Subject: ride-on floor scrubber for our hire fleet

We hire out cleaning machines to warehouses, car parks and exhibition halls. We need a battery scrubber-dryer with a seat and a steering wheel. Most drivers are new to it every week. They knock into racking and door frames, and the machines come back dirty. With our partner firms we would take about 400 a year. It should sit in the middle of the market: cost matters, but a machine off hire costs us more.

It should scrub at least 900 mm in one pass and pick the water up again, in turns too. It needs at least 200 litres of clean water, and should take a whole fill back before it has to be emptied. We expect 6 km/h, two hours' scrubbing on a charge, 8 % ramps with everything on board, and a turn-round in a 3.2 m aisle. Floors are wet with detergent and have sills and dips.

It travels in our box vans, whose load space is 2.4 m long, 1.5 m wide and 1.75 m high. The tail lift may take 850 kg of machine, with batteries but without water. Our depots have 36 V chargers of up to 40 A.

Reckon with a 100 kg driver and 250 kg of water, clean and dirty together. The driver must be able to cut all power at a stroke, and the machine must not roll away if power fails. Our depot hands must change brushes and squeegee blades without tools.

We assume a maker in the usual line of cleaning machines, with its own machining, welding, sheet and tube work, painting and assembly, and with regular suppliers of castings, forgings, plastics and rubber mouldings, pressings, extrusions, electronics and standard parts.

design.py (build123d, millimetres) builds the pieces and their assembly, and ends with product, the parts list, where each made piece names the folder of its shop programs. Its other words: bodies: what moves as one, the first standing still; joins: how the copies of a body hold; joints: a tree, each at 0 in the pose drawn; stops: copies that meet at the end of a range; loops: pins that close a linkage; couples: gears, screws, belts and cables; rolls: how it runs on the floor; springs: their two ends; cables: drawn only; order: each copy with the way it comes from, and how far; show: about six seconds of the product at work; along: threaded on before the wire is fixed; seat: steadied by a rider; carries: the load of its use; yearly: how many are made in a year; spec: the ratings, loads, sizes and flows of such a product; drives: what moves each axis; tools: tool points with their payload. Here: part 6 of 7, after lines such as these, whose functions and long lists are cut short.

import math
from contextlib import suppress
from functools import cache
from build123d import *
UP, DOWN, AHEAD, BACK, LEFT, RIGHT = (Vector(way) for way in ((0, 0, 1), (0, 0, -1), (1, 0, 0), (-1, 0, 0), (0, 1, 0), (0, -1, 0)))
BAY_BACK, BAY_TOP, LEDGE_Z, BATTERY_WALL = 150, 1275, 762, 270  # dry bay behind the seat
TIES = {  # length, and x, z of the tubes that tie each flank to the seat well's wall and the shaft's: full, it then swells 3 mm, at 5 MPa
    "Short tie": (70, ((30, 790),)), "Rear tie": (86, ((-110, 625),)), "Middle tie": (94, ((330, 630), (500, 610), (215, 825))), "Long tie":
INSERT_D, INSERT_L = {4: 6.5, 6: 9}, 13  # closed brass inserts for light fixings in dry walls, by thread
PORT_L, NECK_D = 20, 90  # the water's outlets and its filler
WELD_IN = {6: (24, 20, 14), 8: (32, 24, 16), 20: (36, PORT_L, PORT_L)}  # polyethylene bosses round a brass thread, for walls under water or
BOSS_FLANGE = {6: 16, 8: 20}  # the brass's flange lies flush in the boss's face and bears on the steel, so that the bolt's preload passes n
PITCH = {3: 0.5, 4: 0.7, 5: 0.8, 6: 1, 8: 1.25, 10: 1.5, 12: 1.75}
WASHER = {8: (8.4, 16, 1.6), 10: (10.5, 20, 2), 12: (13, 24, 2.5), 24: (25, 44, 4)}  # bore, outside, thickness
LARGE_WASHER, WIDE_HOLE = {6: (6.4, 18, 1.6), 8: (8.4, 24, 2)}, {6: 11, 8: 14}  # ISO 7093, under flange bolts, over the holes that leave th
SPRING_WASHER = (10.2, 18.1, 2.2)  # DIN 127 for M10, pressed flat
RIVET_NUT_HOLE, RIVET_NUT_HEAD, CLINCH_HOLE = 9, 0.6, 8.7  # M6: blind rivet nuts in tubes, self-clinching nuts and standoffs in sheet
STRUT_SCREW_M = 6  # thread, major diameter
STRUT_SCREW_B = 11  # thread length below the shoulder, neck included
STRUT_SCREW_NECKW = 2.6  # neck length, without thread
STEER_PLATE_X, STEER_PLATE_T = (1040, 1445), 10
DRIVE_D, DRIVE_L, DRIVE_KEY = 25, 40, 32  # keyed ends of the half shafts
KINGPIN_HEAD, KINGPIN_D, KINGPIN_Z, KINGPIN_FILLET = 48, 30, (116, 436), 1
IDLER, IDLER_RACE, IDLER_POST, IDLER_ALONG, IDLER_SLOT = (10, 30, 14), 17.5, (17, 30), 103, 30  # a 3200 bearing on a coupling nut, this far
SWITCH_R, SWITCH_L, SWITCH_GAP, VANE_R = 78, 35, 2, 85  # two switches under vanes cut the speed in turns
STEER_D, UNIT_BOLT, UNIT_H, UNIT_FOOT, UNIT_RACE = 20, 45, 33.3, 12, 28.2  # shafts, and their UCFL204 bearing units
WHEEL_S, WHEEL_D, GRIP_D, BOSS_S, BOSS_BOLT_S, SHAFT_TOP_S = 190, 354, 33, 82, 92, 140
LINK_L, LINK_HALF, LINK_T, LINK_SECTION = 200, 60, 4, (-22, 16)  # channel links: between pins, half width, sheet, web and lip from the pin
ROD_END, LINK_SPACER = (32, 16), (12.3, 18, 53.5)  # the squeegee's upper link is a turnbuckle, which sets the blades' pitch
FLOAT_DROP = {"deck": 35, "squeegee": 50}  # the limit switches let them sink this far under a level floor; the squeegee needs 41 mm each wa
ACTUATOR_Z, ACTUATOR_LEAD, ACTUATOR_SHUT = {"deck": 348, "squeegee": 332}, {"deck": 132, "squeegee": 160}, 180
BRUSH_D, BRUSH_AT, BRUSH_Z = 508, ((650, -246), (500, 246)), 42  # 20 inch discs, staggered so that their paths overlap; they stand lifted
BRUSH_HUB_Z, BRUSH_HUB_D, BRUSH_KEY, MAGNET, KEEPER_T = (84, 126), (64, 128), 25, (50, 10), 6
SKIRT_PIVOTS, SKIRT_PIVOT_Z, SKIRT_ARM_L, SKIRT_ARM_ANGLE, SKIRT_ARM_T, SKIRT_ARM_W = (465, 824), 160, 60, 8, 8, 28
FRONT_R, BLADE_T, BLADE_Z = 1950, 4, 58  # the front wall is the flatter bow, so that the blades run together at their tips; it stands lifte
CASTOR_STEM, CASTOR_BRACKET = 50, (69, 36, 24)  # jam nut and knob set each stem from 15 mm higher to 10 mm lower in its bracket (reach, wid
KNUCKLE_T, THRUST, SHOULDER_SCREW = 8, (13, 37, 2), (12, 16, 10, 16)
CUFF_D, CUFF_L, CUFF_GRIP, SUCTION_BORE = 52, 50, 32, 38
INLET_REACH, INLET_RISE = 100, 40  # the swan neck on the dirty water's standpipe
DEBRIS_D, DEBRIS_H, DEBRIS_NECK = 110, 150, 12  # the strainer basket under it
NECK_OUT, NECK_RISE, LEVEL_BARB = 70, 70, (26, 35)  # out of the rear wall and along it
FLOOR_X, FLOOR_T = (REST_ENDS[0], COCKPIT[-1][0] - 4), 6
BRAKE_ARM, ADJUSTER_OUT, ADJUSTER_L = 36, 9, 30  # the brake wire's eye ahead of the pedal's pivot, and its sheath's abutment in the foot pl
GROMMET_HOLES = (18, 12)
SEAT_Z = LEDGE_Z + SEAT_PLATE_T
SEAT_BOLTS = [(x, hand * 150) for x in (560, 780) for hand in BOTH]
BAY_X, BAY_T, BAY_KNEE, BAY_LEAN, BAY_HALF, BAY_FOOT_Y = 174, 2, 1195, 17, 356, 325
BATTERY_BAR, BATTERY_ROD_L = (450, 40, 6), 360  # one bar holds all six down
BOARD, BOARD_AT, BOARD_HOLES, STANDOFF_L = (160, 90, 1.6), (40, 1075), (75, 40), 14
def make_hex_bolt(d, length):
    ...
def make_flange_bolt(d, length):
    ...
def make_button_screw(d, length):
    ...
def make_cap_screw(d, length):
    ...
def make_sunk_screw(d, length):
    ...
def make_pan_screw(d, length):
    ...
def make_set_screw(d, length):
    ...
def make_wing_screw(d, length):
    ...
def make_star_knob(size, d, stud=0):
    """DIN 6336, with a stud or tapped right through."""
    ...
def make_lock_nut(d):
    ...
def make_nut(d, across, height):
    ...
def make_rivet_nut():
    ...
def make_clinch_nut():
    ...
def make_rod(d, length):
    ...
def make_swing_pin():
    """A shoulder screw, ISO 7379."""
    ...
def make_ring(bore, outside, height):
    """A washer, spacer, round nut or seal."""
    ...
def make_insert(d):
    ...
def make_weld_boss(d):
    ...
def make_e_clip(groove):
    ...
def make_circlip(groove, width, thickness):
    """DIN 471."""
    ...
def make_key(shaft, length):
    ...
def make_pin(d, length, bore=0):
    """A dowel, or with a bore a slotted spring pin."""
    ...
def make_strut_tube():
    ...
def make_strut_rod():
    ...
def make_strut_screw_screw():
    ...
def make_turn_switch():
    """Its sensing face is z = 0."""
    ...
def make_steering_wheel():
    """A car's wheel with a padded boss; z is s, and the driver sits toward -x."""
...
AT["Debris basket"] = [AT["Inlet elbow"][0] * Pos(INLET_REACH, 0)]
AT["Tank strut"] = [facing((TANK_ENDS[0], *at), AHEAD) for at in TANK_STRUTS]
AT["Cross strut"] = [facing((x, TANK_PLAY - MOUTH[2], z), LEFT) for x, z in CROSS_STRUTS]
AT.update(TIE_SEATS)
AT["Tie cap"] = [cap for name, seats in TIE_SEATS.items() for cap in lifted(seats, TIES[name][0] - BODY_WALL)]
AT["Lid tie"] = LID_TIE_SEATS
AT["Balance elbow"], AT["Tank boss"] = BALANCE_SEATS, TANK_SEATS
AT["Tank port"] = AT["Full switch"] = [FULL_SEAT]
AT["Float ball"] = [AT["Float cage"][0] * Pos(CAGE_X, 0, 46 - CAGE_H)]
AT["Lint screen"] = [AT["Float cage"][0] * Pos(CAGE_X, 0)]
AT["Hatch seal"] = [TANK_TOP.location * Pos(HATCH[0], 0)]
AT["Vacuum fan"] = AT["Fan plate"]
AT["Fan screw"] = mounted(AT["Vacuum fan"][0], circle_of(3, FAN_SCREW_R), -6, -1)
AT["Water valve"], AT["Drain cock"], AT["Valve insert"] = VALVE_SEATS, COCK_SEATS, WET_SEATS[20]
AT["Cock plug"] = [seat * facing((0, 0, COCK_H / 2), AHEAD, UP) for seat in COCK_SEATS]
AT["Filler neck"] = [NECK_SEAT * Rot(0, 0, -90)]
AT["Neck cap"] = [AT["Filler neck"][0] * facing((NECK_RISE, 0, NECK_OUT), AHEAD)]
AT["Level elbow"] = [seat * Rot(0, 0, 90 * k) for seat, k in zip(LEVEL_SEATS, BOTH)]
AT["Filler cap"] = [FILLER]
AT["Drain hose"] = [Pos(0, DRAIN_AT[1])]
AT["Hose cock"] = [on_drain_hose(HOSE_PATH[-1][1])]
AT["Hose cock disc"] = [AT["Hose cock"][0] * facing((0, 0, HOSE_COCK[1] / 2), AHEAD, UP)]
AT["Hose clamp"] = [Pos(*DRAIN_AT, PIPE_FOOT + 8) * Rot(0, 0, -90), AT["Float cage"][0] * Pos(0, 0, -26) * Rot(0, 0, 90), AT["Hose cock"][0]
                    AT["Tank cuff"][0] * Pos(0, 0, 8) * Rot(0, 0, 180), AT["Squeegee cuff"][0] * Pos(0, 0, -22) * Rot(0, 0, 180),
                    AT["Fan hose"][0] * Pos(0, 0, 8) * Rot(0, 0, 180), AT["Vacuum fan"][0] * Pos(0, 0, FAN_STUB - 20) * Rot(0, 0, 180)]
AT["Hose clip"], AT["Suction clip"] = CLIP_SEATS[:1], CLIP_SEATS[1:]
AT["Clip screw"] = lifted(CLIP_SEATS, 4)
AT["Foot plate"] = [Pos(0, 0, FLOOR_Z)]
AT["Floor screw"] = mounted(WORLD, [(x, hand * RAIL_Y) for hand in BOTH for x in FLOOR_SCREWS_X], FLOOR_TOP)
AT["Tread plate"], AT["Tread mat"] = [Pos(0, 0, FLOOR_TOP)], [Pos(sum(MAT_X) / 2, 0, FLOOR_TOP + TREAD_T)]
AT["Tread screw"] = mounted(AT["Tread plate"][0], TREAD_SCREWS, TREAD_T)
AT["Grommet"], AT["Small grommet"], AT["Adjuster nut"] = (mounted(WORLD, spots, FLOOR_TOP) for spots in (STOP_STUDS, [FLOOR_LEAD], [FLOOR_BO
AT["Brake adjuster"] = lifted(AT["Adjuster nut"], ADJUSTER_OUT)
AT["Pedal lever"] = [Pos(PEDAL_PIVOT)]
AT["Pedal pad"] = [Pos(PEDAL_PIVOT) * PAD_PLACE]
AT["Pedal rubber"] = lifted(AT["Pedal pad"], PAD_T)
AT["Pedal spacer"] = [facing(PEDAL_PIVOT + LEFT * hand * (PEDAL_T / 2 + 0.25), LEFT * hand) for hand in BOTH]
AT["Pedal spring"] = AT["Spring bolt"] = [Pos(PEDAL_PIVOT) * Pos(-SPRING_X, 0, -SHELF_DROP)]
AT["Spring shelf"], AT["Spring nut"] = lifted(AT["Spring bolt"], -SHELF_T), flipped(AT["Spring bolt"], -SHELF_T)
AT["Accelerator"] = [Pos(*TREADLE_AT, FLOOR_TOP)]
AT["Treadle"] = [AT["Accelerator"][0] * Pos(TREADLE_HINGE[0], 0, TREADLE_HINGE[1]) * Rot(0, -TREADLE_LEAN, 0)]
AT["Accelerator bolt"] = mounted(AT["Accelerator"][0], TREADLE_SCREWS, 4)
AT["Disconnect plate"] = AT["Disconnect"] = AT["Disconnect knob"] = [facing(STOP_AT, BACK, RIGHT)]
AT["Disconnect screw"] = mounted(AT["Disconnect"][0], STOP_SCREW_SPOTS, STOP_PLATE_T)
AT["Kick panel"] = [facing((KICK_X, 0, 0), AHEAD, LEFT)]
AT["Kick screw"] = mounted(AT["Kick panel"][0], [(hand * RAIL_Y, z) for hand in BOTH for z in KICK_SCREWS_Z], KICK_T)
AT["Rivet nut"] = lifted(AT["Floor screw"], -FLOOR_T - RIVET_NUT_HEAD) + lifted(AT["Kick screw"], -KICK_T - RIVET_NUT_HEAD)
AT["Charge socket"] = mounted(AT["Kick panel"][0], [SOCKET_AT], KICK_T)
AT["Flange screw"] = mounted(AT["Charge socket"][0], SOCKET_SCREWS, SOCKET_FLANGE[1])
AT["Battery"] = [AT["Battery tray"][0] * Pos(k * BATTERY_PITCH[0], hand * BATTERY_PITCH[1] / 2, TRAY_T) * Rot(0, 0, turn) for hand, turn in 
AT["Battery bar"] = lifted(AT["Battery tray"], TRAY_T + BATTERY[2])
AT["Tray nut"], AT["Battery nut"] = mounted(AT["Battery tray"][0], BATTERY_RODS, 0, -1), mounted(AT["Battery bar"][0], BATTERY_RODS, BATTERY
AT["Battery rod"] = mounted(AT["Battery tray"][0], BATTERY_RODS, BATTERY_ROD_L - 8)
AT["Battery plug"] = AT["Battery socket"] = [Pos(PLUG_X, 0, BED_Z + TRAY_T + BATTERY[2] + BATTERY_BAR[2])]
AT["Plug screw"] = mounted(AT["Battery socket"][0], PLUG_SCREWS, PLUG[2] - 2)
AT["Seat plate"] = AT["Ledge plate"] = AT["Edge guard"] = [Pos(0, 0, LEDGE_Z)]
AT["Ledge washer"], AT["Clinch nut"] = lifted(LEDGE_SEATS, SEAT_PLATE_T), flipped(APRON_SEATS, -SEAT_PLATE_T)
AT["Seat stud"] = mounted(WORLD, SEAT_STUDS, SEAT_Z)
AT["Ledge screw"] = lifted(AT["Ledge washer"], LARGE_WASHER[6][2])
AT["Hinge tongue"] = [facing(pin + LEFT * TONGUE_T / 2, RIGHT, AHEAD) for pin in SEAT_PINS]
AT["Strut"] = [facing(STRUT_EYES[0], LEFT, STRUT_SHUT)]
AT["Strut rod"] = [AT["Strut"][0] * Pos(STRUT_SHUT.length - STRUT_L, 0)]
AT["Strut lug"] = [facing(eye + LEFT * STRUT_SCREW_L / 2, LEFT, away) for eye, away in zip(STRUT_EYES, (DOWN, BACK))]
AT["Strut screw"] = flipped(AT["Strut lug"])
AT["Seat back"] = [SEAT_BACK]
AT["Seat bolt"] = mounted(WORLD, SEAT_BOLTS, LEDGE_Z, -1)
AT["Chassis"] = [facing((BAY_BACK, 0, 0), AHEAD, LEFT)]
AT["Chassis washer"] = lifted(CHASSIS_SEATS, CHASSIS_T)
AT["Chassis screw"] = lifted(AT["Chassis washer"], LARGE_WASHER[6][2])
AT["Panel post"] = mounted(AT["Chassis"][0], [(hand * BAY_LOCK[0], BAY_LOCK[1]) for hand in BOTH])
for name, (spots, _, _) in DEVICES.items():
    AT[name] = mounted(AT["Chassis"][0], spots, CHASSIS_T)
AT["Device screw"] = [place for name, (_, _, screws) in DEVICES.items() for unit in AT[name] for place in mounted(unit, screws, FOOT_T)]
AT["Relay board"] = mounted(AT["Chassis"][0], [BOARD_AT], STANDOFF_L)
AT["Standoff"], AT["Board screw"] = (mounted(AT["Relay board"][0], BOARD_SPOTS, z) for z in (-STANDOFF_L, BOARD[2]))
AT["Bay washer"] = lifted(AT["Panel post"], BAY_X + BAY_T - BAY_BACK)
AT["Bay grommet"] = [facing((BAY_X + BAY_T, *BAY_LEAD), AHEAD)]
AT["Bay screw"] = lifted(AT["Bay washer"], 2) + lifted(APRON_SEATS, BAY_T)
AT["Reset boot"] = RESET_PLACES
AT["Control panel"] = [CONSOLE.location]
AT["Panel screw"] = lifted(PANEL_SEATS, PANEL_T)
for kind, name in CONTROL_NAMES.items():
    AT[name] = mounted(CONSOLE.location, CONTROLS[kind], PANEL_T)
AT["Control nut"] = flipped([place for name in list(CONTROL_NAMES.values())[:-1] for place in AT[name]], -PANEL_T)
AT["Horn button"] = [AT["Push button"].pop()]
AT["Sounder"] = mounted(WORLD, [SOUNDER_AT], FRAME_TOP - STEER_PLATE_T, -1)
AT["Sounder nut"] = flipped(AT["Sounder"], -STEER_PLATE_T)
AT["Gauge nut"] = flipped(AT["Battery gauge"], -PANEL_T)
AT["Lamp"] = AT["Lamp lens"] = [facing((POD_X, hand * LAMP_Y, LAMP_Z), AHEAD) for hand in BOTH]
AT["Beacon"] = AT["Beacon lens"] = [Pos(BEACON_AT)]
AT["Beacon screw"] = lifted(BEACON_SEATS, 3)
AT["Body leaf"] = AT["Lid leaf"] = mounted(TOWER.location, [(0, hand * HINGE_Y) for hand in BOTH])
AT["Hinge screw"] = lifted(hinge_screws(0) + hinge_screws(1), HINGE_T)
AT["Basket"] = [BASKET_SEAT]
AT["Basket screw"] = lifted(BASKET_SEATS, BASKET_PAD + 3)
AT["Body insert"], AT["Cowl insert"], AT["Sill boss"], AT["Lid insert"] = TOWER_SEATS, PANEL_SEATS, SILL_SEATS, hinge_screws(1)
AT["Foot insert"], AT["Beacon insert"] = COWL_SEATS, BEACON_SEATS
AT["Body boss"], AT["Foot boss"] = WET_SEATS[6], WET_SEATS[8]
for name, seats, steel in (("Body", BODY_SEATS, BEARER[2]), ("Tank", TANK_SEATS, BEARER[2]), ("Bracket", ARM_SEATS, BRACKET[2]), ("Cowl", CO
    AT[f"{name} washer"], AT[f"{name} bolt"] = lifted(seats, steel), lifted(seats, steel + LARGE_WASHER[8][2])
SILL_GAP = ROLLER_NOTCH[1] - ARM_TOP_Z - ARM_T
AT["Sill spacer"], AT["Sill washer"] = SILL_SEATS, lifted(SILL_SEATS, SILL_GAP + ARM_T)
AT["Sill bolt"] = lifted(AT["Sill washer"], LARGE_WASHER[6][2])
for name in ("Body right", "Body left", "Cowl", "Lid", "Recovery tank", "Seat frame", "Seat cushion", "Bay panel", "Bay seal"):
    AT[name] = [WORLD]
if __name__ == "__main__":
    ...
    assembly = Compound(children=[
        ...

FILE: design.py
        *[place * piece for piece in [make_castor_head()] for place in AT["Castor head"]],  # Castor head
        *[place * piece for piece in [make_castor_fork()] for place in AT["Castor fork"]],  # Castor fork
        *[place * piece for piece in [make_castor_wheel()] for place in AT["Castor wheel"]],  # Castor wheel
        AT["Steering wheel"][0] * make_steering_wheel(),  # Steering wheel-1
        AT["Seat frame"][0] * make_seat_frame(),  # Seat frame-1
        AT["Seat cushion"][0] * make_seat_cushion(),  # Seat cushion-1
        AT["Seat back"][0] * make_seat_back(),  # Seat back-1
        AT["Strut"][0] * make_strut_tube(),  # Strut-1
        AT["Strut rod"][0] * make_strut_rod(),  # Strut rod-1
        AT["Brake adjuster"][0] * make_brake_adjuster(),  # Brake adjuster-1
        AT["Pedal rubber"][0] * make_pedal_rubber(),  # Pedal rubber-1
        AT["Accelerator"][0] * make_accelerator(),  # Accelerator-1
        AT["Treadle"][0] * make_treadle(),  # Treadle-1
        AT["Disconnect"][0] * make_disconnect(),  # Disconnect-1
        AT["Disconnect knob"][0] * make_disconnect_knob(),  # Disconnect knob-1
        AT["Charge socket"][0] * make_charge_socket(),  # Charge socket-1
        *[place * piece for piece in [make_battery()] for place in AT["Battery"]],  # Battery
        AT["Battery plug"][0] * make_battery_plug(),  # Battery plug-1
        AT["Battery socket"][0] * make_battery_socket(),  # Battery socket-1
        AT["Traction controller"][0] * make_traction_controller(),  # Traction controller-1
        AT["Main contactor"][0] * make_main_contactor(),  # Main contactor-1
        *[place * piece for piece in [make_breaker()] for place in AT["Breaker"]],  # Breaker
        *[place * piece for piece in [make_contactor()] for place in AT["Contactor"]],  # Contactor
        AT["Fuse holder"][0] * make_fuse_holder(),  # Fuse holder-1
        AT["Fuse block"][0] * make_fuse_block(),  # Fuse block-1
        AT["Minus bar"][0] * make_minus_bar(),  # Minus bar-1
        AT["Converter"][0] * make_converter(),  # Converter-1

        AT["Direction lever"][0] * make_direction_lever(),  # Direction lever-1
        AT["Key switch"][0] * make_key_switch(),  # Key switch-1
        *[place * piece for piece in [make_dial()] for place in AT["Dial"]],  # Dial
        *[place * piece for piece in [make_push_button()] for place in AT["Push button"]],  # Push button
        AT["Horn button"][0] * make_push_button(),  # Horn button-1
        AT["Full lamp"][0] * make_full_lamp(),  # Full lamp-1
        AT["Sounder"][0] * make_sounder(),  # Sounder-1
        *[place * piece for piece in [make_turn_switch()] for place in AT["Turn switch"]],  # Turn switch
        AT["Battery gauge"][0] * make_battery_gauge(),  # Battery gauge-1
        *[place * piece for piece in [make_lamp()] for place in AT["Lamp"]],  # Lamp
        *[place * piece for piece in [make_lamp_lens()] for place in AT["Lamp lens"]],  # Lamp lens
        AT["Beacon"][0] * make_beacon(),  # Beacon-1
        AT["Beacon lens"][0] * make_beacon_lens(),  # Beacon lens-1
        *[place * piece for piece in [make_body_leaf()] for place in AT["Body leaf"]],  # Body leaf
        *[place * piece for piece in [make_lid_leaf()] for place in AT["Lid leaf"]],  # Lid leaf
        *[place * piece for piece in [make_insert(6)] for place in AT["Body insert"]],  # Body insert
        *[place * piece for piece in [make_insert(6)] for place in AT["Cowl insert"]],  # Cowl insert
        *[place * piece for piece in [make_weld_boss(6)] for place in AT["Lid insert"]],  # Lid insert
        *[place * piece for piece in [make_insert(4)] for place in AT["Beacon insert"]],  # Beacon insert
        *[place * piece for piece in [make_weld_boss(6)] for place in AT["Body boss"]],  # Body boss
        *[place * piece for piece in [make_weld_boss(8)] for place in AT["Foot boss"]],  # Foot boss
        *[place * piece for piece in [make_weld_boss(20)] for place in AT["Valve insert"]],  # Valve insert
        *[place * piece for piece in [make_weld_boss(6)] for place in AT["Sill boss"]],  # Sill boss
        *[place * piece for piece in [make_weld_boss(8)] for place in AT["Tank boss"]],  # Tank boss
        AT["Tank port"][0] * make_weld_boss(20),  # Tank port-1
        *[place * piece for piece in [make_rivet_nut()] for place in AT["Rivet nut"]],  # Rivet nut
        *[place * piece for piece in [make_nut(8, 14, 6.5)] for place in AT["Tray nut"]],  # Tray nut
        *[place * piece for piece in [make_nut(8, 14, 6.5)] for place in AT["Bar nut"]],  # Bar nut
        *[place * piece for piece in [make_weld_boss(8)] for place in AT["Foot insert"]],  # Foot insert
        *[place * piece for piece in [make_wing_screw(6, 12)] for place in AT["Skirt wing screw"]],  # Skirt wing screw
        *[place * piece for piece in [make_wing_screw(6, 12)] for place in AT["Blade wing screw"]],  # Blade wing screw
        *[place * piece for piece in [make_star_knob(32, 6, 12)] for place in AT["Blade knob"]],  # Blade knob
        *[place * piece for piece in [make_star_knob(40, 8, 20)] for place in AT["Clamp knob"]],  # Clamp knob
        *[place * piece for piece in [make_star_knob(50, 10)] for place in AT["Castor knob"]],  # Castor knob
        *[place * piece for piece in [make_swing_pin()] for place in AT["Swing pin"]],  # Swing pin
        *[place * piece for piece in [make_strut_screw_screw()] for place in AT["Strut screw"]],  # Strut screw
        *[place * piece for piece in [make_nut(22, 27, 4)] for place in AT["Control nut"]],  # Control nut
        AT["Sounder nut"][0] * make_nut(22, 27, 4),  # Sounder nut-1
        *[place * piece for piece in [make_nut(12, 17, 4)] for place in AT["Switch nut"]],  # Switch nut
        AT["Gauge nut"][0] * make_ring(52, 61, 6),  # Gauge nut-1
        *[place * piece for piece in [make_grommet(GROMMET_HOLES[0], FLOOR_T)] for place in AT["Grommet"]],  # Grommet
        AT["Small grommet"][0] * make_grommet(GROMMET_HOLES[1], FLOOR_T),  # Small grommet-1
        AT["Switch grommet"][0] * make_grommet(GROMMET_HOLES[1], STEER_PLATE_T),  # Switch grommet-1
        AT["Bay grommet"][0] * make_grommet(GROMMET_HOLES[1], BAY_T),  # Bay grommet-1
        *[place * piece for piece in [make_reset_boot()] for place in AT["Reset boot"]],  # Reset boot
        AT["Edge guard"][0] * make_edge_guard(),  # Edge guard-1
        *[place * piece for piece in [make_key(DRIVE_D, DRIVE_KEY)] for place in AT["Hub key"]],  # Hub key
        AT["Kingpin key"][0] * make_key(KINGPIN_D, 25),  # Kingpin key-1
        *[place * piece for piece in [make_key(DRIVE_D, BRUSH_KEY)] for place in AT["Brush key"]],  # Brush key
        AT["Shaft key"][0] * make_key(STEER_D, 20),  # Shaft key-1
        AT["Axle pin"][0] * make_pin(8, 45, 5),  # Axle pin-1
        *[place * piece for piece in [make_pin(6, 36, 3.6)] for place in AT["Joint pin"]],  # Joint pin
        *[place * piece for piece in [make_circlip(23.9, 3, 1.2)] for place in AT["Axle circlip"]],  # Axle circlip
        *[place * piece for piece in [make_ring(10.5, 40, 3)] for place in AT["Hub washer"]],  # Hub washer
        *[place * piece for piece in [make_ring(13, 37, 3)] for place in AT["Swing washer"]],  # Swing washer
        *[place * piece for piece in [make_ring(*SPRING_WASHER)] for place in AT["Hub lock washer"]],  # Hub lock washer
        *[place * piece for piece in [make_ring(*LARGE_WASHER[8])] for place in AT["Body washer"]],  # Body washer
        *[place * piece for piece in [make_ring(*LARGE_WASHER[8])] for place in AT["Tank washer"]],  # Tank washer
        *[place * piece for piece in [make_ring(*LARGE_WASHER[8])] for place in AT["Bracket washer"]],  # Bracket washer
        *[place * piece for piece in [make_ring(*LARGE_WASHER[8])] for place in AT["Cowl washer"]],  # Cowl washer
        *[place * piece for piece in [make_ring(*LARGE_WASHER[6])] for place in AT["Sill washer"]],  # Sill washer
        *[place * piece for piece in [make_ring(*LARGE_WASHER[6])] for place in AT["Ledge washer"]],  # Ledge washer
        *[place * piece for piece in [make_ring(*LARGE_WASHER[6])] for place in AT["Chassis washer"]],  # Chassis washer
        *[place * piece for piece in [make_ring(6.4, 34, 2)] for place in AT["Bay washer"]],  # Bay washer
        *[place * piece for piece in [make_ring(*THRUST)] for place in AT["Thrust washer"]],  # Thrust washer
        *[place * piece for piece in [make_ring(10.3, 18, 6)] for place in AT["Pedal spacer"]],  # Pedal spacer
        *[place * piece for piece in [make_ring(6.4, 30, SILL_GAP)] for place in AT["Sill spacer"]],  # Sill spacer
        *[place * piece for piece in [make_ring(*LINK_SPACER)] for place in AT["Link spacer"]],  # Link spacer
        *[place * piece for piece in [make_hex_bolt(10, 65)] for place in AT["Arm bolt"]],  # Arm bolt
        *[place * piece for piece in [make_hex_bolt(6, 10)] for place in AT["Accelerator bolt"]],  # Accelerator bolt
        *[place * piece for piece in [make_hex_bolt(6, 12)] for place in AT["Skirt screw"]],  # Skirt screw
        *[place * piece for piece in [make_hex_bolt(6, 12)] for place in AT["Fan screw"]],  # Fan screw
        *[place * piece for piece in [make_flange_bolt(6, 30)] for place in AT["Sill bolt"]],  # Sill bolt
        *[place * piece for piece in [make_hex_bolt(8, 16)] for place in AT["Motor bolt"]],  # Motor bolt
        *[place * piece for piece in [make_hex_bolt(8, 16)] for place in AT["Seat bolt"]],  # Seat bolt
        AT["Spring bolt"][0] * make_hex_bolt(8, 16),  # Spring bolt-1
        *[place * piece for piece in [make_hex_bolt(8, 16)] for place in AT["Carrier bolt"]],  # Carrier bolt
        *[place * piece for piece in [make_flange_bolt(8, 25)] for place in AT["Cowl bolt"]],  # Cowl bolt
        *[place * piece for piece in [make_flange_bolt(8, 16)] for place in AT["Body bolt"]],  # Body bolt
        *[place * piece for piece in [make_flange_bolt(8, 16)] for place in AT["Tank bolt"]],  # Tank bolt
        *[place * piece for piece in [make_flange_bolt(8, 25)] for place in AT["Bracket bolt"]],  # Bracket bolt
        *[place * piece for piece in [make_hex_bolt(10, 20)] for place in AT["Housing bolt"]],  # Housing bolt
        *[place * piece for piece in [make_hex_bolt(10, 20)] for place in AT["Hub bolt"]],  # Hub bolt
        *[place * piece for piece in [make_hex_bolt(10, 25)] for place in AT["Unit bolt"]],  # Unit bolt
        *[place * piece for piece in [make_hex_bolt(10, 25)] for place in AT["Post bolt"]],  # Post bolt
        *[place * piece for piece in [make_hex_bolt(10, 25)] for place in AT["Idler bolt"]],  # Idler bolt
        *[place * piece for piece in [make_hex_bolt(10, 35)] for place in AT["Axle bolt"]],  # Axle bolt
        *[place * piece for piece in [make_hex_bolt(10, 35)] for place in AT["Upper unit bolt"]],  # Upper unit bolt
        *[place * piece for piece in [make_hex_bolt(10, 45)] for place in AT["Front roller bolt"]],  # Front roller bolt
        *[place * piece for piece in [make_hex_bolt(10, 55)] for place in AT["End roller bolt"]],  # End roller bolt
        *[place * piece for piece in [make_hex_bolt(10, 90)] for place in AT["Side roller bolt"]],  # Side roller bolt
        *[place * piece for piece in [make_hex_bolt(12, 30)] for place in AT["Wheel bolt"]],  # Wheel bolt
        *[place * piece for piece in [make_button_screw(5, 12)] for place in AT["Corner screw"]],  # Corner screw
        *[place * piece for piece in [make_flange_bolt(6, 16)] for place in AT["Ledge screw"]],  # Ledge screw
        *[place * piece for piece in [make_button_screw(6, 12)] for place in AT["Bay screw"]],  # Bay screw
        *[place * piece for piece in [make_button_screw(6, 12)] for place in AT["Panel screw"]],  # Panel screw
        *[place * piece for piece in [make_button_screw(6, 8)] for place in AT["Tread screw"]],  # Tread screw
        *[place * piece for piece in [make_button_screw(6, 10)] for place in AT["Seat stud"]],  # Seat stud
        *[place * piece for piece in [make_button_screw(6, 30)] for place in AT["Plug screw"]],  # Plug screw
        *[place * piece for piece in [make_button_screw(6, 12)] for place in AT["Clip screw"]],  # Clip screw
        *[place * piece for piece in [make_button_screw(6, 16)] for place in AT["Hinge screw"]],  # Hinge screw
        *[place * piece for piece in [make_flange_bolt(6, 20)] for place in AT["Chassis screw"]],  # Chassis screw
        *[place * piece for piece in [make_button_screw(6, 20)] for place in AT["Kick screw"]],  # Kick screw
        *[place * piece for piece in [make_button_screw(6, 25)] for place in AT["Floor screw"]],  # Floor screw
        *[place * piece for piece in [make_button_screw(6, 30)] for place in AT["Basket screw"]],  # Basket screw
        *[place * piece for piece in [make_cap_screw(5, 10)] for place in AT["Disconnect screw"]],  # Disconnect screw
        *[place * piece for piece in [make_cap_screw(5, 12)] for place in AT["Device screw"]],  # Device screw
        AT["Boss screw"][0] * make_cap_screw(8, 50),  # Boss screw-1
        *[place * piece for piece in [make_sunk_screw(8, 25)] for place in AT["Magnet screw"]],  # Magnet screw
        *[place * piece for piece in [make_pan_screw(3, 6)] for place in AT["Board screw"]],  # Board screw
        *[place * piece for piece in [make_pan_screw(4, 12)] for place in AT["Beacon screw"]],  # Beacon screw
        *[place * piece for piece in [make_pan_screw(4, 10)] for place in AT["Flange screw"]],  # Flange screw
        *[place * piece for piece in [make_set_screw(6, 6)] for place in AT["Set screw"]],  # Set screw
        *[place * piece for piece in [make_set_screw(6, 6)] for place in AT["Socket screw"]],  # Socket screw
        *[place * piece for piece in [make_pin(16, 30)] for place in AT["Stop pin"]],  # Stop pin
        *[place * piece for piece in [make_pin(8, 12)] for place in AT["Skirt stop"]],  # Skirt stop
        *[place * piece for piece in [make_rod(8, BATTERY_ROD_L)] for place in AT["Battery rod"]],  # Battery rod
        *[place * piece for piece in [make_ring(3, 4.2, STANDOFF_L)] for place in AT["Standoff"]],  # Standoff
        *[place * piece for piece in [make_ring(6, CLINCH_HOLE, BAY_X - BAY_BACK)] for place in AT["Panel post"]],  # Panel post
        *[place * piece for piece in [make_clinch_nut()] for place in AT["Clinch nut"]],  # Clinch nut
        AT["Spring nut"][0] * make_lock_nut(8),  # Spring nut-1
        *[place * piece for piece in [make_lock_nut(8)] for place in AT["Battery nut"]],  # Battery nut
        *[place * piece for piece in [make_nut(10, 16, 8.4)] for place in AT["Swing nut"]],  # Swing nut
        *[place * piece for piece in [make_lock_nut(10)] for place in AT["Axle nut"]],  # Axle nut
        *[place * piece for piece in [make_lock_nut(10)] for place in AT["Side roller nut"]],  # Side roller nut
        *[place * piece for piece in [make_lock_nut(10)] for place in AT["End roller nut"]],  # End roller nut
        *[place * piece for piece in [make_lock_nut(10)] for place in AT["Arm nut"]],  # Arm nut
        *[place * piece for piece in [make_lock_nut(10)] for place in AT["Unit nut"]],  # Unit nut
        AT["Adjuster nut"][0] * make_nut(8, 13, 4),  # Adjuster nut-1
        *[place * piece for piece in [make_nut(10, 16, 5)] for place in AT["Castor nut"]],  # Castor nut
        *[place * piece for piece in [make_nut(12, 18, 6)] for place in AT["Nozzle nut"]],  # Nozzle nut
        *[place * piece for piece in [make_nut(24, 36, 12)] for place in AT["Kingpin nut"]],  # Kingpin nut
        *[place * piece for piece in [make_e_clip(8)] for place in AT["Clevis clip"]],  # Clevis clip
        *[place * piece for piece in [make_e_clip(9)] for place in AT["Link clip"]],  # Link clip
        *[place * piece for piece in [make_ring(*WASHER[8])] for place in AT["Carrier washer"]],  # Carrier washer
        *[place * piece for piece in [make_ring(*WASHER[10])] for place in AT["Roller washer"]],  # Roller washer
        *[place * piece for piece in [make_ring(*WASHER[10])] for place in AT["Arm washer"]],  # Arm washer
        *[place * piece for piece in [make_ring(*WASHER[10])] for place in AT["Bush washer"]],  # Bush washer
        *[place * piece for piece in [make_ring(*WASHER[10])] for place in AT["Idler washer"]],  # Idler washer
        *[place * piece for piece in [make_ring(*WASHER[12])] for place in AT["Wheel washer"]],  # Wheel washer
        AT["Kingpin washer"][0] * make_ring(*WASHER[24]),  # Kingpin washer-1
    ])


# ---------------------------------------------------------------- the product
def triple(vector):
    return [round(v, 5) + 0.0 for v in vector]


def copies(*names):
    """Every copy of a piece, or a single one by its own name."""
    return [copy for name in names for copy in ([f"{name}-{k + 1}" for k in range(len(AT[name]))] if name in AT else [name])]


def share(k, parts, *names):
    """The k-th of so many equal shares of each piece's copies."""
    return [copy for name in names for size in [len(AT[name]) // parts] for copy in copies(name)[k * size:(k + 1) * size]]


def place_of(copy):
    name, number = copy.rsplit("-", 1)
    return AT[name][int(number) - 1]


def on(copy, *local):
    return (place_of(copy) * Pos(*local)).position


def axis_of(copy):
    return Plane(place_of(copy)).z_dir


def made(material, finish, *names, **words):
    return {name: {"folder": name.lower().replace(" ", "_"), "material": material, "finish": finish, **words} for name in names}


def bought(label, material, finish, grams, *threads, **words):
    return {"bought": label, "material": material, "finish": finish, "grams": grams, **({"threads": list(threads)} if threads else {}), **words}

def thread(d, start, way, length, male=False, pitch=None):
    return {"male": male, "d": d, "pitch": pitch or PITCH[d], "from": triple(Vector(start)), "to": triple(Vector(start) + way * length)}


def hinge(name, on, moves, at, axis, **words):
    return {"name": name, "type": "hinge", "on": on, "moves": moves, "at": triple(Vector(at)), "axis": triple(axis), **words}


def spins(copy, on, moves):
    """A hinge about a copy's own z that turns all round."""
    return hinge(moves, on, moves, place_of(copy).position, axis_of(copy))


def joined(kind, firsts, seconds):
    """Joins each of the first copies to its share of the second."""
    firsts, seconds = copies(*firsts), copies(*seconds)
    return [[copy, seconds[k * len(seconds) // len(firsts)], kind] for k, copy in enumerate(firsts)]


def put(way, travel, *names):
    return [{"put": [copy], "from": triple(way), "travel": travel} for copy in copies(*names)]


def fit(travel, *names):
    """Each copy comes in along its own z; with a negative travel, from the other end."""
    return [step for copy in copies(*names) for step in put(axis_of(copy) * math.copysign(1, travel), abs(travel), copy)]


def unit(names, *moves):
    """Copies or a group that go in together; the moves lead from their place outward."""
    return [{"put": names, "path": [triple(move) for move in moves]} if len(moves) > 1 else {"put": names, "from": triple(moves[0].normalized()), "travel": round(moves[0].length, 1)}]


def group(name, first, steps, *moves):
    return [{"group": name, "steps": [{"put": first}, *steps]}, *unit([f"@{name}"], *moves)]


def clip_on(name):
    return [step for copy in copies(name) for step in put(-Plane(place_of(copy)).x_dir, 24, copy)]


def key_in(name):
    return fit(12, name)


STEEL, STAINLESS, BLACK, GREEN, SLATE, BRIGHT = "mild steel S235", "stainless steel 304", "black paint", "#35b04a plastic", "#565d63 plastic", "zinc steel"
FRAME = ("Rail", "Cross member", "Bearer", "Floor rest", "Seat post", "Seat beam", "Steering plate", "Steering beam", "Floor bar", "Arm bracket", "Axle hanger", "Axle web", "Battery tray", "Fan plate",
         "Bumper", "Bumper cap", "Bumper wing", "Roller tab", "Guard", "Outrigger", "Roller web", "Roller arm", "Link hanger", "Lug", "Hinge eye", "Strut lug")
TRANSAXLE = "transaxle: 36 V 1200 W 2800 rpm motor, 25:1 gearbox, differential, spring-applied and cable brakes"
GEARMOTOR = "geared DC motor 36 V 750 W, 13:1, 230 rpm"
ACTUATOR = "electric linear actuator 12 V 4 A, 1500 N, 10 mm/s, stroke 75, self-locking, with adjustable limit switches"
UNIT = "two-bolt flange bearing, 20 mm shaft (UCFL204)"
SWIVEL = "squeegee support castor, 50 mm wheel, M10 x 50 stem"
PLUNGER = "index plunger M10, pin 5, stroke 5, with spring and rest position"
COCK = "plug cock M20x1.5 with O-ring, bore 14"
HOSE_VALVE = "butterfly shut-off cock for a 38 mm drain hose"
DISCONNECT = "emergency battery disconnect switch 48 V 250 A, latching"
BRUSH = "20 inch disc brush with three lugs and a steel centre plate"
SEAT = "industrial vehicle seat with seat switch"
SHUT_OFF = "float shut-off for a 45 mm standpipe"
GAS_SPRING = "gas spring with eyes 8/18, stroke 100, length 285, 450 N"
IDLER_BEARING = "double-row ball bearing 3200-2RS, 10 x 30 x 14"
BATTERY_PLUGS = "two-pole battery connector SB175, 36 V 175 A, mating pair"
PANEL_THREAD = thread(22, (0, 0, 0), DOWN, 16, True, 1)

PIECES = {
    **made("HDPE", GREEN, "Body right", "Cowl"),
    **made("HDPE", SLATE, "Lid", "Recovery tank", "Standpipe", "Drain stub", "Tank strut", "Cross strut", "Pipe stay", *TIES, "Tie cap", "Lid tie"),
    **made(STEEL, BLACK, *FRAME, "Corner cover right", "Corner cover left", "Lift link", "Link cheek", "Slotted lug", "Knuckle lug", "Deck", "Deck rib", "Deck beam", "Beam cap", "Beam sleeve", "Skirt arm", "Latch arm",
           "Skirt carrier right", "Skirt carrier left", "Knuckle", "Stop arm", "Foot plate", "Tread plate", "Pedal cheek", "Spring shelf", "Post cheek", "Column socket", "Disconnect plate",
           "Pedal lever", "Pedal pad", "Kick panel", "Seat plate", "Hinge tongue", "Ledge plate", "Bay panel", "Battery bar"),
    **made(STEEL, "#2e3a4a paint", "Control panel", "Column tube"),
    **made(STEEL, BRIGHT, "Swing plate", "Roller sleeve", "Axle spacer", "Inner spacer", "Kingpin housing", "Wheel hub"),
    **made("steel C45", "bright steel", "Kingpin", "Front axle", "Steering shaft", "Column shaft"),
    **made("stainless steel 303", "stainless steel", "Link pin", "Carrier bush", "Arm bush"),
    **made("steel C45", BRIGHT, "Clevis pin"),
    **made(STAINLESS, "stainless steel", "Skirt strap", "Bar top", "Bar front", "Bar rear", "Castor bracket", "Hose stub", "Front strap", "Rear strap"),
    **made("aluminium A356", "#cfd2d8 paint", "Rear wheel"),
    **made("aluminium A356", "#a9adb0 paint", "Front wheel"),
    **made("aluminium 6061-T6", "aluminium", "Brush hub"),
    **made("aluminium 5052-H32", "aluminium", "Chassis"),
    **made("rubber NR", "#80858b rubber", "Rear tyre"),
    **made("rubber NR", "#5c6064 rubber", "Front tyre"),
    **made("rubber NR", "#e0364a rubber", "Skirt blade right", "Skirt blade left", "Front blade", "Rear blade"),
    **made("rubber EPDM", "black rubber", "Column boot", "Tread mat"),
    **made("PP", "#c3c9d0 plastic", "Roller"),
    **made("spring steel", BRIGHT, "Pedal spring"),
    **made("FR4", "green", "Relay board"),
    **made("HDPE", GREEN, "Body left"),

    "Transaxle": bought(TRANSAXLE, "aluminium", BLACK, 36000),
    "Half shaft": bought(TRANSAXLE, "steel", "bright steel", 440, thread(10, (0, 0, DRIVE_L), DOWN, 26)),
    "Brush motor": bought(GEARMOTOR, "aluminium", "#55595d paint", 14500, *(thread(8, spot, UP, 18) for spot in GEAR_BOLT_SPOTS)),
    "Brush shaft": bought(GEARMOTOR, "steel", "bright steel", 500, thread(8, (0, 0, BRUSH_SHAFT_L), DOWN, 24)),
    "Actuator": bought(ACTUATOR, "aluminium", "grey paint", 1100),
    "Actuator rod": bought(ACTUATOR, "stainless steel", "stainless steel", 200),
    "Tilt link": bought("turnbuckle M12 with two PTFE-lined rod ends and lock nuts, centres 200 +-15", "zinc steel", BRIGHT, 380),
    "Skirt latch": bought(PLUNGER, "stainless steel", "stainless steel", 15, thread(10, (0, 0, 0), DOWN, SKIRT_ARM_T, True)),
    "Latch pin": bought(PLUNGER, "stainless steel", "black plastic", 8),
    "Vacuum fan": bought("three-stage bypass vacuum motor 36 V 560 W, 17 kPa, with a 45 mm inlet tube", "steel", BRIGHT, 3000),
    "Water valve": bought("solenoid water valve 12 V 8 W with stop cock, strainer and flow screw, M20x1.5 port with O-ring, hose 13", "PP", "black plastic", 220, thread(20, (0, 0, 0), DOWN, PORT_L, True, 1.5)),
    "Nozzle": bought("hose barb fitting M12x1.5, hose 13 mm", "PA6", "black plastic", 5, thread(12, (0, 0, 0), DOWN, 12, True, 1.5)),
    "Brush disc": bought(BRUSH, "PP", "black plastic", 2400),
    "Brush plate": bought(BRUSH, "steel", BRIGHT, 154),
    "Bristles": bought(BRUSH, "PP", "#b9b4aa plastic", 1100),
    "Brush magnet": bought("countersunk ferrite pot magnet 50 x 10, 180 N", "ferrite magnet", BRIGHT, 95),
    "Float cage": bought(SHUT_OFF, "PP", "white plastic", 260),
    "Float ball": bought(SHUT_OFF, "PP", "white plastic", 20, rattles=True),  # it floats up its cage and shuts the fan's pipe when the tank is full
    "Lint screen": bought("push-on demister and lint screen for an 80 mm float cage, 0.5 mm mesh", "PP", "white plastic", 30),
    "Inlet elbow": bought("weld-on swan-neck tank inlet for a 45 mm standpipe, M52x2 mouth", "HDPE", "grey plastic", 235, thread(CUFF_D, (INLET_REACH, 0, 0), UP, DEBRIS_NECK, True, 2)),
    "Debris basket": bought("strainer basket 110 x 150, 3 mm slots, M52x2 collar", "PP", "white plastic", 105, thread(CUFF_D, (0, 0, 0), UP, DEBRIS_NECK, pitch=2)),
    "Hatch seal": bought("clip-on soft foam hatch seal 25 x 30", "foam", "black rubber", 170),
    "Bay seal": bought("self-adhesive closed-cell EPDM foam strip, 12 x 13 and 15 x 5, cut to length", "foam", "black rubber", 30),
    "Fan hose": bought("90 degree elbow hose, for 45 mm pipes", "rubber EPDM", "black rubber", 145),
    "Full switch": bought("vertical reed float switch M20x1.5 x 108 with O-ring, opens when the float rises", "PP", "white plastic", 25, thread(20, (0, 0, 0), DOWN, PORT_L, True, 1.5)),
    "Squeegee cuff": bought("push-on cuff for 38 mm suction hose, for a 40 mm pipe", "rubber EPDM", "black rubber", 55),
    "Tank cuff": bought("push-on elbow cuff for 38 mm suction hose, for a 45 mm pipe", "rubber EPDM", "black rubber", 135),
    "Filler cap": bought("vented snap-in tank plug 32", "LDPE", "black plastic", 10),
    "Filler neck": bought("weld-in elbow filler neck 90, thread M90x3", "HDPE", "black plastic", 193, thread(NECK_D, (NECK_RISE, 0, NECK_OUT), BACK, 18, True, 3)),
    "Neck cap": bought("tank screw cap M90x3 with gasket", "PP", "black plastic", 60, thread(NECK_D, (0, 0, -16), UP, 16, pitch=3)),
    "Level elbow": bought("weld-in hose elbow, spigot 24, hose 13 mm", "HDPE", "black plastic", 13),
    "Balance elbow": bought("weld-in hose elbow, spigot 32, hose 30 mm", "HDPE", "black plastic", 30),
    "Drain cock": bought(COCK, "PP", "black plastic", 26, thread(20, (0, 0, 0), DOWN, PORT_L, True, 1.5)),
    "Cock plug": bought(COCK, "acetal (POM)", "black plastic", 14),
    "Drain hose": bought("corrugated drain hose 38 mm with cuffs", "rubber EPDM", "#2b2d30 rubber", 460),
    "Hose cock": bought(HOSE_VALVE, "PP", "black plastic", 56),
    "Hose cock disc": bought(HOSE_VALVE, "acetal (POM)", "black plastic", 11),
    "Hose clamp": bought("worm-drive hose clip 40-60", "stainless steel", "stainless steel", 25),
    "Hose clip": bought("snap-in pipe clip 52", "PP", "black plastic", 14),
    "Suction clip": bought("snap-in pipe clip 45", "PP", "black plastic", 12),
    "Basket": bought("lattice utility basket", "PP", "black plastic", 650),

    "Wheel bearing": {"bought": "BEARING 6205"},
    "Wheel bearing race": {"bought": "BEARING 6205"},
    "Taper cup": bought("single-row tapered roller bearing ISO 355 3DB030 (30206)", "bearing steel 100Cr6", "ground steel", 76),
    "Taper cone": bought("single-row tapered roller bearing ISO 355 3DB030 (30206)", "bearing steel 100Cr6", "ground steel", 154),
    "Kingpin seal": bought("rotary shaft seal 48 x 62 x 8, type A, nbr", "rubber NBR", "black rubber", 18),
    "Bearing unit": bought(UNIT, "cast iron", "green paint", 388),
    "Bearing unit ring": bought(UNIT, "bearing steel 100Cr6", "bright steel", 72, thread(6, (0, UNIT_RACE / 2, UNIT_H - 4.5), RIGHT, (UNIT_RACE - STEER_D) / 2)),
    "Large sprocket": bought("chain wheel with hub for 06B chain, 57 teeth, keyed bore 30", "steel C45", "steel", 1150),
    "Small sprocket": bought("chain wheel with hub for 06B chain, 15 teeth, keyed bore 20", "steel C45", "steel", 141, thread(6, (0, 17, 10), RIGHT, 7)),
    "Chain": bought("roller chain 06B-1, simplex, 74 pitches", "steel", "grey steel", 290),
    "Idler": bought(IDLER_BEARING, "bearing steel 100Cr6", "bright steel", 38),
    "Idler race": bought(IDLER_BEARING, "bearing steel 100Cr6", "bright steel", 14),
    "Idler post": bought("hexagon coupling nut M10 x 30, DIN 6334", "zinc steel", BRIGHT, 42, thread(10, (0, 0, 0), UP, IDLER_POST[1])),
    "Joint yoke": bought("universal joint DIN 808 E 20 x 40", "steel", "blackened steel", 200),
    "Joint cross": bought("universal joint DIN 808 E 20 x 40", "steel", "bright steel", 45),
    "Column bush": bought("flanged sintered bush 20 x 25 x 20, flange 30 x 2.5", "sintered bronze", "bronze", 28),
    "Link bush": bought("flanged plain bush 12 x 14 x 9, flange 20, plastic", "acetal (POM)", "grey plastic", 1),
    "Hub cap": bought("rubber end cap for a 52 mm bore", "rubber NBR", "#3c4044 rubber", 12),
    "Castor head": bought(SWIVEL, "zinc steel", BRIGHT, 62, thread(10, (0, 0, 0), UP, CASTOR_STEM, True)),
    "Castor fork": bought(SWIVEL, "zinc steel", BRIGHT, 57),
    "Castor wheel": bought(SWIVEL, "rubber", "grey rubber", 32),

    "Steering wheel": bought("steering wheel 360 with padded boss, bore 20", "polyurethane on steel", "#1c1d20 plastic", 2100, thread(8, (0, STEER_D / 2, BOSS_BOLT_S), LEFT, 16)),
    "Seat frame": bought(SEAT, "steel", BLACK, 5500, *(thread(8, (*spot, SEAT_Z), UP, 16) for spot in SEAT_BOLTS)),
    "Seat cushion": bought(SEAT, "vinyl over foam", "#17171a plastic", 2600),
    "Seat back": bought(SEAT, "vinyl over foam", "#17171a plastic", 3600),
    "Strut": bought(GAS_SPRING, STEEL, BLACK, 108),
    "Strut rod": bought(GAS_SPRING, "steel C35", "chrome", 76),
    "Brake adjuster": bought("Bowden cable adjuster M8 x 30", "brass", "nickel", 13, thread(8, (0, 0, 0), DOWN, ADJUSTER_L, True)),
    "Pedal rubber": bought("pedal rubber 84 x 80", "rubber EPDM", "black rubber", 85),
    "Accelerator": bought("floor accelerator pedal, Hall sensor 0-5 V, with return spring", "aluminium", BLACK, 520),
    "Treadle": bought("floor accelerator pedal, Hall sensor 0-5 V, with return spring", "aluminium", BLACK, 330),
    "Disconnect": bought(DISCONNECT, "PBT", "black plastic", 520, *(thread(5, spot, DOWN, 10) for spot in STOP_SCREW_SPOTS)),
    "Disconnect knob": bought(DISCONNECT, "PA6", "#d0281e plastic", 40),
    "Charge socket": bought("flanged charging socket 48 V 40 A with cover and inhibit contact", "PA6", "black plastic", 110),
    "Battery": bought("sealed deep-cycle lead-acid battery 6 V 300 Ah", "lead in PP", "#2a2c2e plastic", 46000),
    "Battery plug": bought(BATTERY_PLUGS, "PC", "grey plastic", 150),
    "Battery socket": bought(BATTERY_PLUGS, "PC", "grey plastic", 150),
    "Traction controller": bought("scrubber controller 36 V 120 A for a permanent-magnet motor, with brake, contactor, relay, lamp and horn outputs, two slow-speed inputs, tank-full and charger inhibit inputs", "aluminium", "black plastic", 1100),
    "Main contactor": bought("sealed DC contactor 200 A, 36 V coil", "PBT", "black plastic", 560),
    "Contactor": bought("DC contactor 100 A, 36 V coil", "PBT", "black plastic", 380),
    "Breaker": bought("thermal circuit breaker 48 V 35 A, manual reset with a long button", "PBT", "black plastic", 70),
    "Fuse holder": bought("bolt-down fuse holder with 175 A fuse", "PBT", "#b03020 plastic", 130),
    "Fuse block": bought("five-way bolt-down fuse block with 50, 5, 15, 25 and 80 A fuses", "PBT", "#b03020 plastic", 320),
    "Minus bar": bought("four-stud bus bar 250 A", "brass on PBT", "black plastic", 160),
    "Converter": bought("DC-DC converter 36 V to 12 V 25 A", "aluminium", "aluminium", 450),
    "Direction lever": bought("direction lever switch 22 mm, forward-off-reverse, 2 A", "PA6", "black plastic", 60, PANEL_THREAD),
    "Key switch": bought("key switch 22 mm, 36 V 10 A", "zinc", "chrome", 70, PANEL_THREAD),
    "Dial": bought("potentiometer unit 22 mm, 5 kilohm, with knob", "PA6", "black plastic", 35, PANEL_THREAD),
    "Push button": bought("latching push switch 22 mm, 36 V 5 A", "stainless steel", "stainless steel", 35, PANEL_THREAD),
    "Horn button": bought("momentary push switch 22 mm, 36 V 5 A", "stainless steel", "stainless steel", 35, PANEL_THREAD),
    "Full lamp": bought("LED pilot lamp 22 mm, 36 V", "PC", "#d0281e plastic", 18, PANEL_THREAD),
    "Sounder": bought("panel sounder 22 mm, 36 V 1 W, 100 dB", "ABS", "black plastic", 35, PANEL_THREAD),
    "Turn switch": bought("inductive proximity switch M12x1 x 35, 10-60 V, reach 4 mm", "brass", "nickel", 22, thread(12, (0, 0, 0), DOWN, SWITCH_L, True, 1)),
    "Battery gauge": bought("battery gauge and hour meter 52 mm, 36 V", "ABS", "black plastic", 80, thread(52, (0, 0, 0), DOWN, 16, True, 1.5)),
    "Lamp": bought("snap-in LED headlamp 122 mm, 12 V 9 W", "PC", "chrome", 190),
    "Lamp lens": bought("snap-in LED headlamp 122 mm, 12 V 9 W", "PC", "clear", 30),
    "Beacon": bought("LED warning beacon 76 mm, 12 V 3 W", "ABS", "black plastic", 150),
    "Beacon lens": bought("LED warning beacon 76 mm, 12 V 3 W", "PC", "#f07a12 plastic", 60),
    "Body leaf": bought("torque hinge 110 x 88, 14 N m, stop at 80 degrees", "zinc die-cast", BLACK, 190),
    "Lid leaf": bought("torque hinge 110 x 88, 14 N m, stop at 80 degrees", "zinc die-cast", BLACK, 160),

    **{name: bought("closed brass insert M6 x 13, knurled", "brass", "brass", 4, thread(6, (0, 0, 0), DOWN, INSERT_L - 1.2)) for name in ("Body insert", "Cowl insert")},
    "Beacon insert": bought("closed brass insert M4 x 13, knurled", "brass", "brass", 2.4, thread(4, (0, 0, 0), DOWN, INSERT_L - 1.2)),
    **{name: bought(f"weld-in polyethylene boss {WELD_IN[d][0]} x {WELD_IN[d][1]} with a moulded-in blind brass insert M{d}, flange {BOSS_FLANGE[d]} flush in its face", "HDPE", finish, grams, thread(d, (0, 0, 0), DOWN, WELD_IN[d][2]))
       for d, grams, names in ((6, 14, {"Body boss": GREEN, "Sill boss": GREEN, "Lid insert": SLATE}), (8, 28, {"Foot boss": GREEN, "Foot insert": GREEN, "Tank boss": SLATE})) for name, finish in names.items()},
    **{name: bought("weld-in polyethylene port 36 x 20 with a brass thread M20x1.5", "HDPE", finish, 34, thread(20, (0, 0, 0), DOWN, PORT_L, pitch=1.5)) for name, finish in (("Valve insert", GREEN), ("Tank port", SLATE))},
    "Rivet nut": bought("blind rivet nut M6, reduced head, sheet 0.5-3, steel", "zinc steel", BRIGHT, 3.4, thread(6, (0, 0, -7.4), DOWN, 6.5)),
    "Tray nut": bought("hexagon weld nut M8, DIN 929", STEEL, BLACK, 6, thread(8, (0, 0, 0), UP, 6.5)),
    "Bar nut": bought("hexagon weld nut M8, DIN 929, stainless", STAINLESS, "stainless steel", 6, thread(8, (0, 0, 0), UP, 6.5)),
    **{name: bought("wing screw M6 x 12, DIN 316", "stainless steel", "stainless steel", 12, thread(6, (0, 0, 0), DOWN, 12, True)) for name in ("Skirt wing screw", "Blade wing screw")},
    "Blade knob": bought("star knob 32, M6x12 stud, DIN 6336", "PA6", "black plastic", 14, thread(6, (0, 0, 0), DOWN, 12, True)),
    "Clamp knob": bought("star knob 40, M8x20 stud, DIN 6336", "PA6", "#f08a12 plastic", 30, thread(8, (0, 0, 0), DOWN, 20, True)),
    "Castor knob": bought("seven-lobe hand knob 50 with M10 through bush", "PA6", "black plastic", 44, thread(10, (0, 0, 0), UP, 31.5)),
    "Swing pin": bought("shoulder screw 12 x 16, M10, ISO 7379, 12.9", "alloy steel 12.9", "blackened steel", 40, thread(10, (0, 0, -SHOULDER_SCREW[1]), DOWN, SHOULDER_SCREW[3], True)),
    "Strut screw": bought("shoulder screw 8 x 12, M6, ISO 7379, 12.9", "alloy steel 12.9", "blackened steel", 11.9, thread(STRUT_SCREW_M, (0, 0, -STRUT_SCREW_NECKW), DOWN, STRUT_SCREW_B - STRUT_SCREW_NECKW, True)),
    **{name: bought("thin panel nut M22x1", "brass", "nickel", 8, thread(22, (0, 0, 0), UP, 4, pitch=1)) for name in ("Control nut", "Sounder nut")},
    "Gauge nut": bought("knurled ring nut M52x1.5", "ABS", "black plastic", 6, thread(52, (0, 0, 0), UP, 6, pitch=1.5)),
    "Switch nut": bought("thin sensor nut M12x1", "brass", "nickel", 4, thread(12, (0, 0, 0), UP, 4, pitch=1)),
    "Grommet": bought("push-in rubber grommet for an 18 mm hole, 18 x 14, 6 mm panel", "rubber", "black rubber", 1.5, flexible=True),
    "Small grommet": bought("push-in rubber grommet for a 12 mm hole, 12 x 8, 6 mm panel", "rubber", "black rubber", 1, flexible=True),
    "Switch grommet": bought("push-in rubber grommet for a 12 mm hole, 12 x 8, 10 mm panel", "rubber", "black rubber", 1.3, flexible=True),
    "Bay grommet": bought("push-in rubber grommet for a 12 mm hole, 12 x 8, 2 mm panel", "rubber", "black rubber", 1, flexible=True),
    "Reset boot": bought("push-in membrane grommet for a 20 mm hole, closed, 2 mm panel", "rubber", "black rubber", 1.5, flexible=True),
    "Edge guard": bought("rubber edge protector, U section for a 4 mm panel", "rubber", "black rubber", 12, flexible=True),
    "Hub key": bought("parallel key DIN6885 A 8 x 7 x 32, steel C45", "steel C45", "bright steel", 13),
    "Kingpin key": bought("parallel key DIN6885 A 8 x 7 x 25, steel C45", "steel C45", "bright steel", 10),
    "Brush key": bought("parallel key DIN6885 A 8 x 7 x 25, steel C45", "steel C45", "bright steel", 10),
    "Shaft key": bought("parallel key DIN6885 A 6 x 6 x 20, steel C45", "steel C45", "bright steel", 5),
    "Axle pin": bought("slotted spring pin ISO 8752 8 x 45, heavy duty", "spring steel", "blackened steel", 10),
    "Joint pin": bought("slotted spring pin ISO 8752 6 x 36, heavy duty", "spring steel", "blackened steel", 5),
    "Axle circlip": bought("shaft circlip DIN 471 25 x 1.2, groove 23.9 x 1.3", "spring steel", "blackened steel", 2, flexible=True),
    "Hub washer": bought("large washer M10, 40 x 3", "steel", BRIGHT, 27),
    "Swing washer": bought("large washer ISO7093 M12, 37 x 3", "steel", BRIGHT, 22),
    "Hub lock washer": bought("spring lock washer M10, DIN 127 B, 10.2 x 18.1 x 2.2", "zinc steel", BRIGHT, 2.6),
    **{f"{name} washer": bought("large washer ISO7093 M8, 24 x 2", "steel", BRIGHT, 6.2) for name in ("Body", "Tank", "Bracket", "Cowl")},
    **{f"{name} washer": bought("large washer ISO7093 M6, 18 x 1.6", "steel", BRIGHT, 2.8) for name in ("Sill", "Ledge", "Chassis")},
    **{name: bought(f"hex flange bolt M{d} x {length}, class 8.8, zinc plated, DIN 6921", "steel, class 8.8", BRIGHT, grams, thread(d, (0, 0, -2 * PITCH[d]), DOWN, length - 2 * PITCH[d], True))
       for name, d, length, grams in (("Body bolt", 8, 16, 16), ("Tank bolt", 8, 16, 16), ("Cowl bolt", 8, 25, 19.5), ("Bracket bolt", 8, 25, 19.5), ("Ledge screw", 6, 16, 8.2), ("Chassis screw", 6, 20, 9), ("Sill bolt", 6, 30, 11.3))},
    "Bay washer": bought("large washer M6, 34 x 2", "stainless steel", "stainless steel", 14),
    "Thrust washer": bought("nylon thrust washer 13 x 37 x 2", "PA6", "white plastic", 2),
    "Pedal spacer": bought("round spacer M10 x 6, nylon", "PA6", "white plastic", 1),
    "Sill spacer": bought("round spacer M6, 30 x 15, aluminium", "aluminium", "aluminium", 27),
    "Link spacer": bought("round spacer M12, 18 x 53.5, nylon", "PA6", "white plastic", 8),
    "Arm bolt": {"bought": "ISO4017 M10x65", "finish": "blackened steel"},
    **{name: {"bought": f"ISO7380 M6x{length}", "finish": "stainless steel"} for name, length in (("Bay screw", 12), ("Panel screw", 12), ("Hinge screw", 16), ("Kick screw", 20), ("Floor screw", 25), ("Seat stud", 10))},
    # Screws without a lock nut or lock washer go in with thread-locking fluid.
    **{name: {"bought": size} for size, names in {
        "ISO4017 M6x10": ["Accelerator bolt"], "ISO4017 M6x12": ["Skirt screw", "Fan screw"], "ISO4017 M8x16": ["Motor bolt", "Seat bolt", "Spring bolt", "Carrier bolt"],
        "ISO4017 M10x20": ["Housing bolt", "Hub bolt"], "ISO4017 M10x25": ["Unit bolt", "Post bolt", "Idler bolt"], "ISO4017 M10x35": ["Axle bolt", "Upper unit bolt"],
        "ISO4017 M10x45": ["Front roller bolt"], "ISO4017 M10x55": ["End roller bolt"], "ISO4017 M10x90": ["Side roller bolt"], "ISO4017 M12x30": ["Wheel bolt"],
        "ISO7380 M5x12": ["Corner screw"], "ISO7380 M6x12": ["Clip screw"],
        "ISO7380 M6x8": ["Tread screw"], "ISO7380 M6x30": ["Basket screw", "Plug screw"], "ISO4762 M5x10": ["Disconnect screw"], "ISO4762 M5x12": ["Device screw"], "ISO4762 M8x50": ["Boss screw"], "ISO10642 M8x25": ["Magnet screw"],
        "ISO7045 M3x6": ["Board screw"], "ISO7045 M4x10": ["Flange screw"], "ISO7045 M4x12": ["Beacon screw"], "ISO4026 M6x6": ["Set screw", "Socket screw"], "ISO2338 16x30": ["Stop pin"], "ISO2338 8x12": ["Skirt stop"], "ROD M8x360": ["Battery rod"],
        "STANDOFF M3x14": ["Standoff"], "STANDOFF M6x24": ["Panel post"], "CLINCH M6": ["Clinch nut"], "ISO7040 M8": ["Spring nut", "Battery nut"], "ISO4032 M10": ["Swing nut"],
        "ISO7040 M10": ["Axle nut", "Side roller nut", "End roller nut", "Arm nut", "Unit nut"], "ISO4035 M8": ["Adjuster nut"], "ISO4035 M10": ["Castor nut"], "ISO4035 M12x1.5": ["Nozzle nut"], "ISO4035 M24x1.5": ["Kingpin nut"],
        "DIN6799 8": ["Clevis clip"], "DIN6799 9": ["Link clip"], "ISO7089 M8": ["Carrier washer"], "ISO7089 M10": ["Roller washer", "Arm washer", "Bush washer", "Idler washer"], "ISO7089 M12": ["Wheel washer"],
        "ISO7089 M24": ["Kingpin washer"]}.items() for name in names}}

SIDES = ("right", "left")
ROLLER_ON = ["frame"] * 6 + ["squeegee"] * 2
BODIES = {
    "frame": ["Rail-1"],
    **{f"{hand} wheel": share(k, 2, "Half shaft", "Wheel hub", "Hub key", "Hub washer", "Hub lock washer", "Hub bolt", "Rear wheel", "Rear tyre", "Wheel washer", "Wheel bolt") for k, hand in enumerate(SIDES)},
    "kingpin": copies("Kingpin", "Taper cone", "Kingpin key", "Stop arm", "Large sprocket", "Kingpin washer", "Kingpin nut", "Front axle", "Axle pin", "Wheel bearing race", "Inner spacer", "Axle spacer", "Axle circlip"),
    **{f"{hand} front wheel": share(k, 2, "Front wheel", "Front tyre", "Wheel bearing", "Hub cap") for k, hand in enumerate(SIDES)},
    "steering shaft": copies("Steering shaft", "Bearing unit ring", "Shaft key", "Small sprocket", "Set screw", "Joint yoke-1", "Joint pin-1"),
    "joint cross": copies("Joint cross"),
    "idler": copies("Idler"),
    "steering wheel": copies("Column shaft", "Joint yoke-2", "Joint pin-2", "Steering wheel", "Boss screw"),
    **{f"{name} link": share(k, 3, "Lift link", "Link bush") for k, name in enumerate(("deck lower", "deck upper", "squeegee lower"))},
    "squeegee upper link": copies("Tilt link", "Link spacer"),
    **{f"{name} {part}": [f"{piece}-{k + 1}"] for k, name in enumerate(LIFTS) for part, piece in (("actuator", "Actuator"), ("rod", "Actuator rod"))},
    "deck": copies("Deck", "Deck rib", "Deck beam", "Beam cap", "Beam sleeve", "Skirt stop", "Brush motor", "Motor bolt", "Nozzle", "Nozzle nut", "Arm bolt", "Arm bush", "Arm washer", "Bush washer", "Arm nut", "Slotted lug")
    + share(0, 2, "Link cheek") + share(1, 4, "Link pin", "Link clip") + share(3, 7, "Clevis pin", "Clevis clip"),
    **{f"{hand} skirt {end} arm": share(k, 2, *own) + share(2 * k + j, 4, "Carrier bush", "Carrier bolt", "Carrier washer")
       for k, hand in enumerate(SIDES) for j, (end, own) in enumerate((("rear", ("Latch arm", "Skirt latch")), ("front", ("Skirt arm",))))},
    **{f"{hand} {name}": [f"{piece}-{k + 1}"] for k, hand in enumerate(SIDES) for name, piece in (("skirt latch", "Latch pin"), ("drain cock", "Cock plug"))},
    "hose cock": copies("Hose cock disc"),
    **{f"{hand} skirt": copies(f"Skirt carrier {hand}", f"Skirt blade {hand}") + share(k, 2, "Skirt strap", "Skirt screw", "Skirt wing screw") for k, hand in enumerate(SIDES)},
    **{f"{hand} brush": share(k, 2, "Brush shaft", "Brush hub", "Brush key", "Brush magnet", "Magnet screw", "Brush disc", "Brush plate", "Bristles") for k, hand in enumerate(SIDES)},
    "knuckle": copies("Knuckle", "Knuckle lug") + share(1, 2, "Link cheek") + share(3, 4, "Link pin", "Link clip") + share(4, 7, "Clevis pin", "Clevis clip"),
    "squeegee": copies("Swing plate", "Swing pin", "Swing nut", "Swing washer", "Thrust washer", "Bar top", "Bar front", "Bar rear", "Castor bracket", "Bar nut", "Hose stub", "Squeegee cuff", "Hose clamp-5", "Front blade", "Rear blade", "Front strap",
                       "Rear strap", "Blade wing screw", "Blade knob", "Clamp knob", "Castor head", "Castor nut", "Castor knob", "End roller bolt", "End roller nut") + share(3, 4, "Roller sleeve") + share(2, 3, "Roller washer"),
    **{f"{hand} castor{part}": [f"{piece}-{k + 1}"] for k, hand in enumerate(SIDES) for part, piece in (("", "Castor fork"), (" wheel", "Castor wheel"))},
    **{f"roller {k + 1}": [copy] for k, copy in enumerate(copies("Roller"))},
    "lid": copies("Lid", "Lid tie", "Lid insert", "Beacon insert", "Lid leaf", "Beacon", "Beacon lens", "Beacon screw") + share(1, 2, "Hinge screw"),
    "seat": copies("Seat plate", "Hinge tongue", "Strut lug-1", "Strut screw-1", "Seat frame", "Seat cushion", "Seat back", "Seat bolt", "Seat stud"),
    "strut": copies("Strut"),
    "strut rod": copies("Strut rod"),
    "brake pedal": copies("Pedal lever", "Pedal pad", "Pedal rubber"),
    "treadle": copies("Treadle"),
    "disconnect knob": copies("Disconnect knob")}


def rod_stroke(name, rise):
    """How far an actuator's rod runs out when what it carries rises by so much."""
    (rear, front), (fixed, _, moving, _) = EYES[name], LIFTS[name]
    height = moving.Z - fixed.Z + rise
    shift = Vector(fixed.X - math.sqrt(LINK_L ** 2 - height ** 2) - moving.X, 0, rise)
    return round((front + shift - rear).length - (front - rear).length, 2)


CLEAR_OF_FLOOR = {"deck": BRUSH_Z, "squeegee": BLADE_Z}
RAISED = {name: round(ACTUATOR_SHUT - (front - rear).length, 2) for name, (rear, front) in EYES.items()}
TOUCHING = {name: rod_stroke(name, -gap) for name, gap in CLEAR_OF_FLOOR.items()}
LOWERED = {name: rod_stroke(name, -gap - FLOAT_DROP[name]) for name, gap in CLEAR_OF_FLOOR.items()}  # where the limit switches are set
CARRIER = {"deck": "deck", "squeegee": "knuckle"}
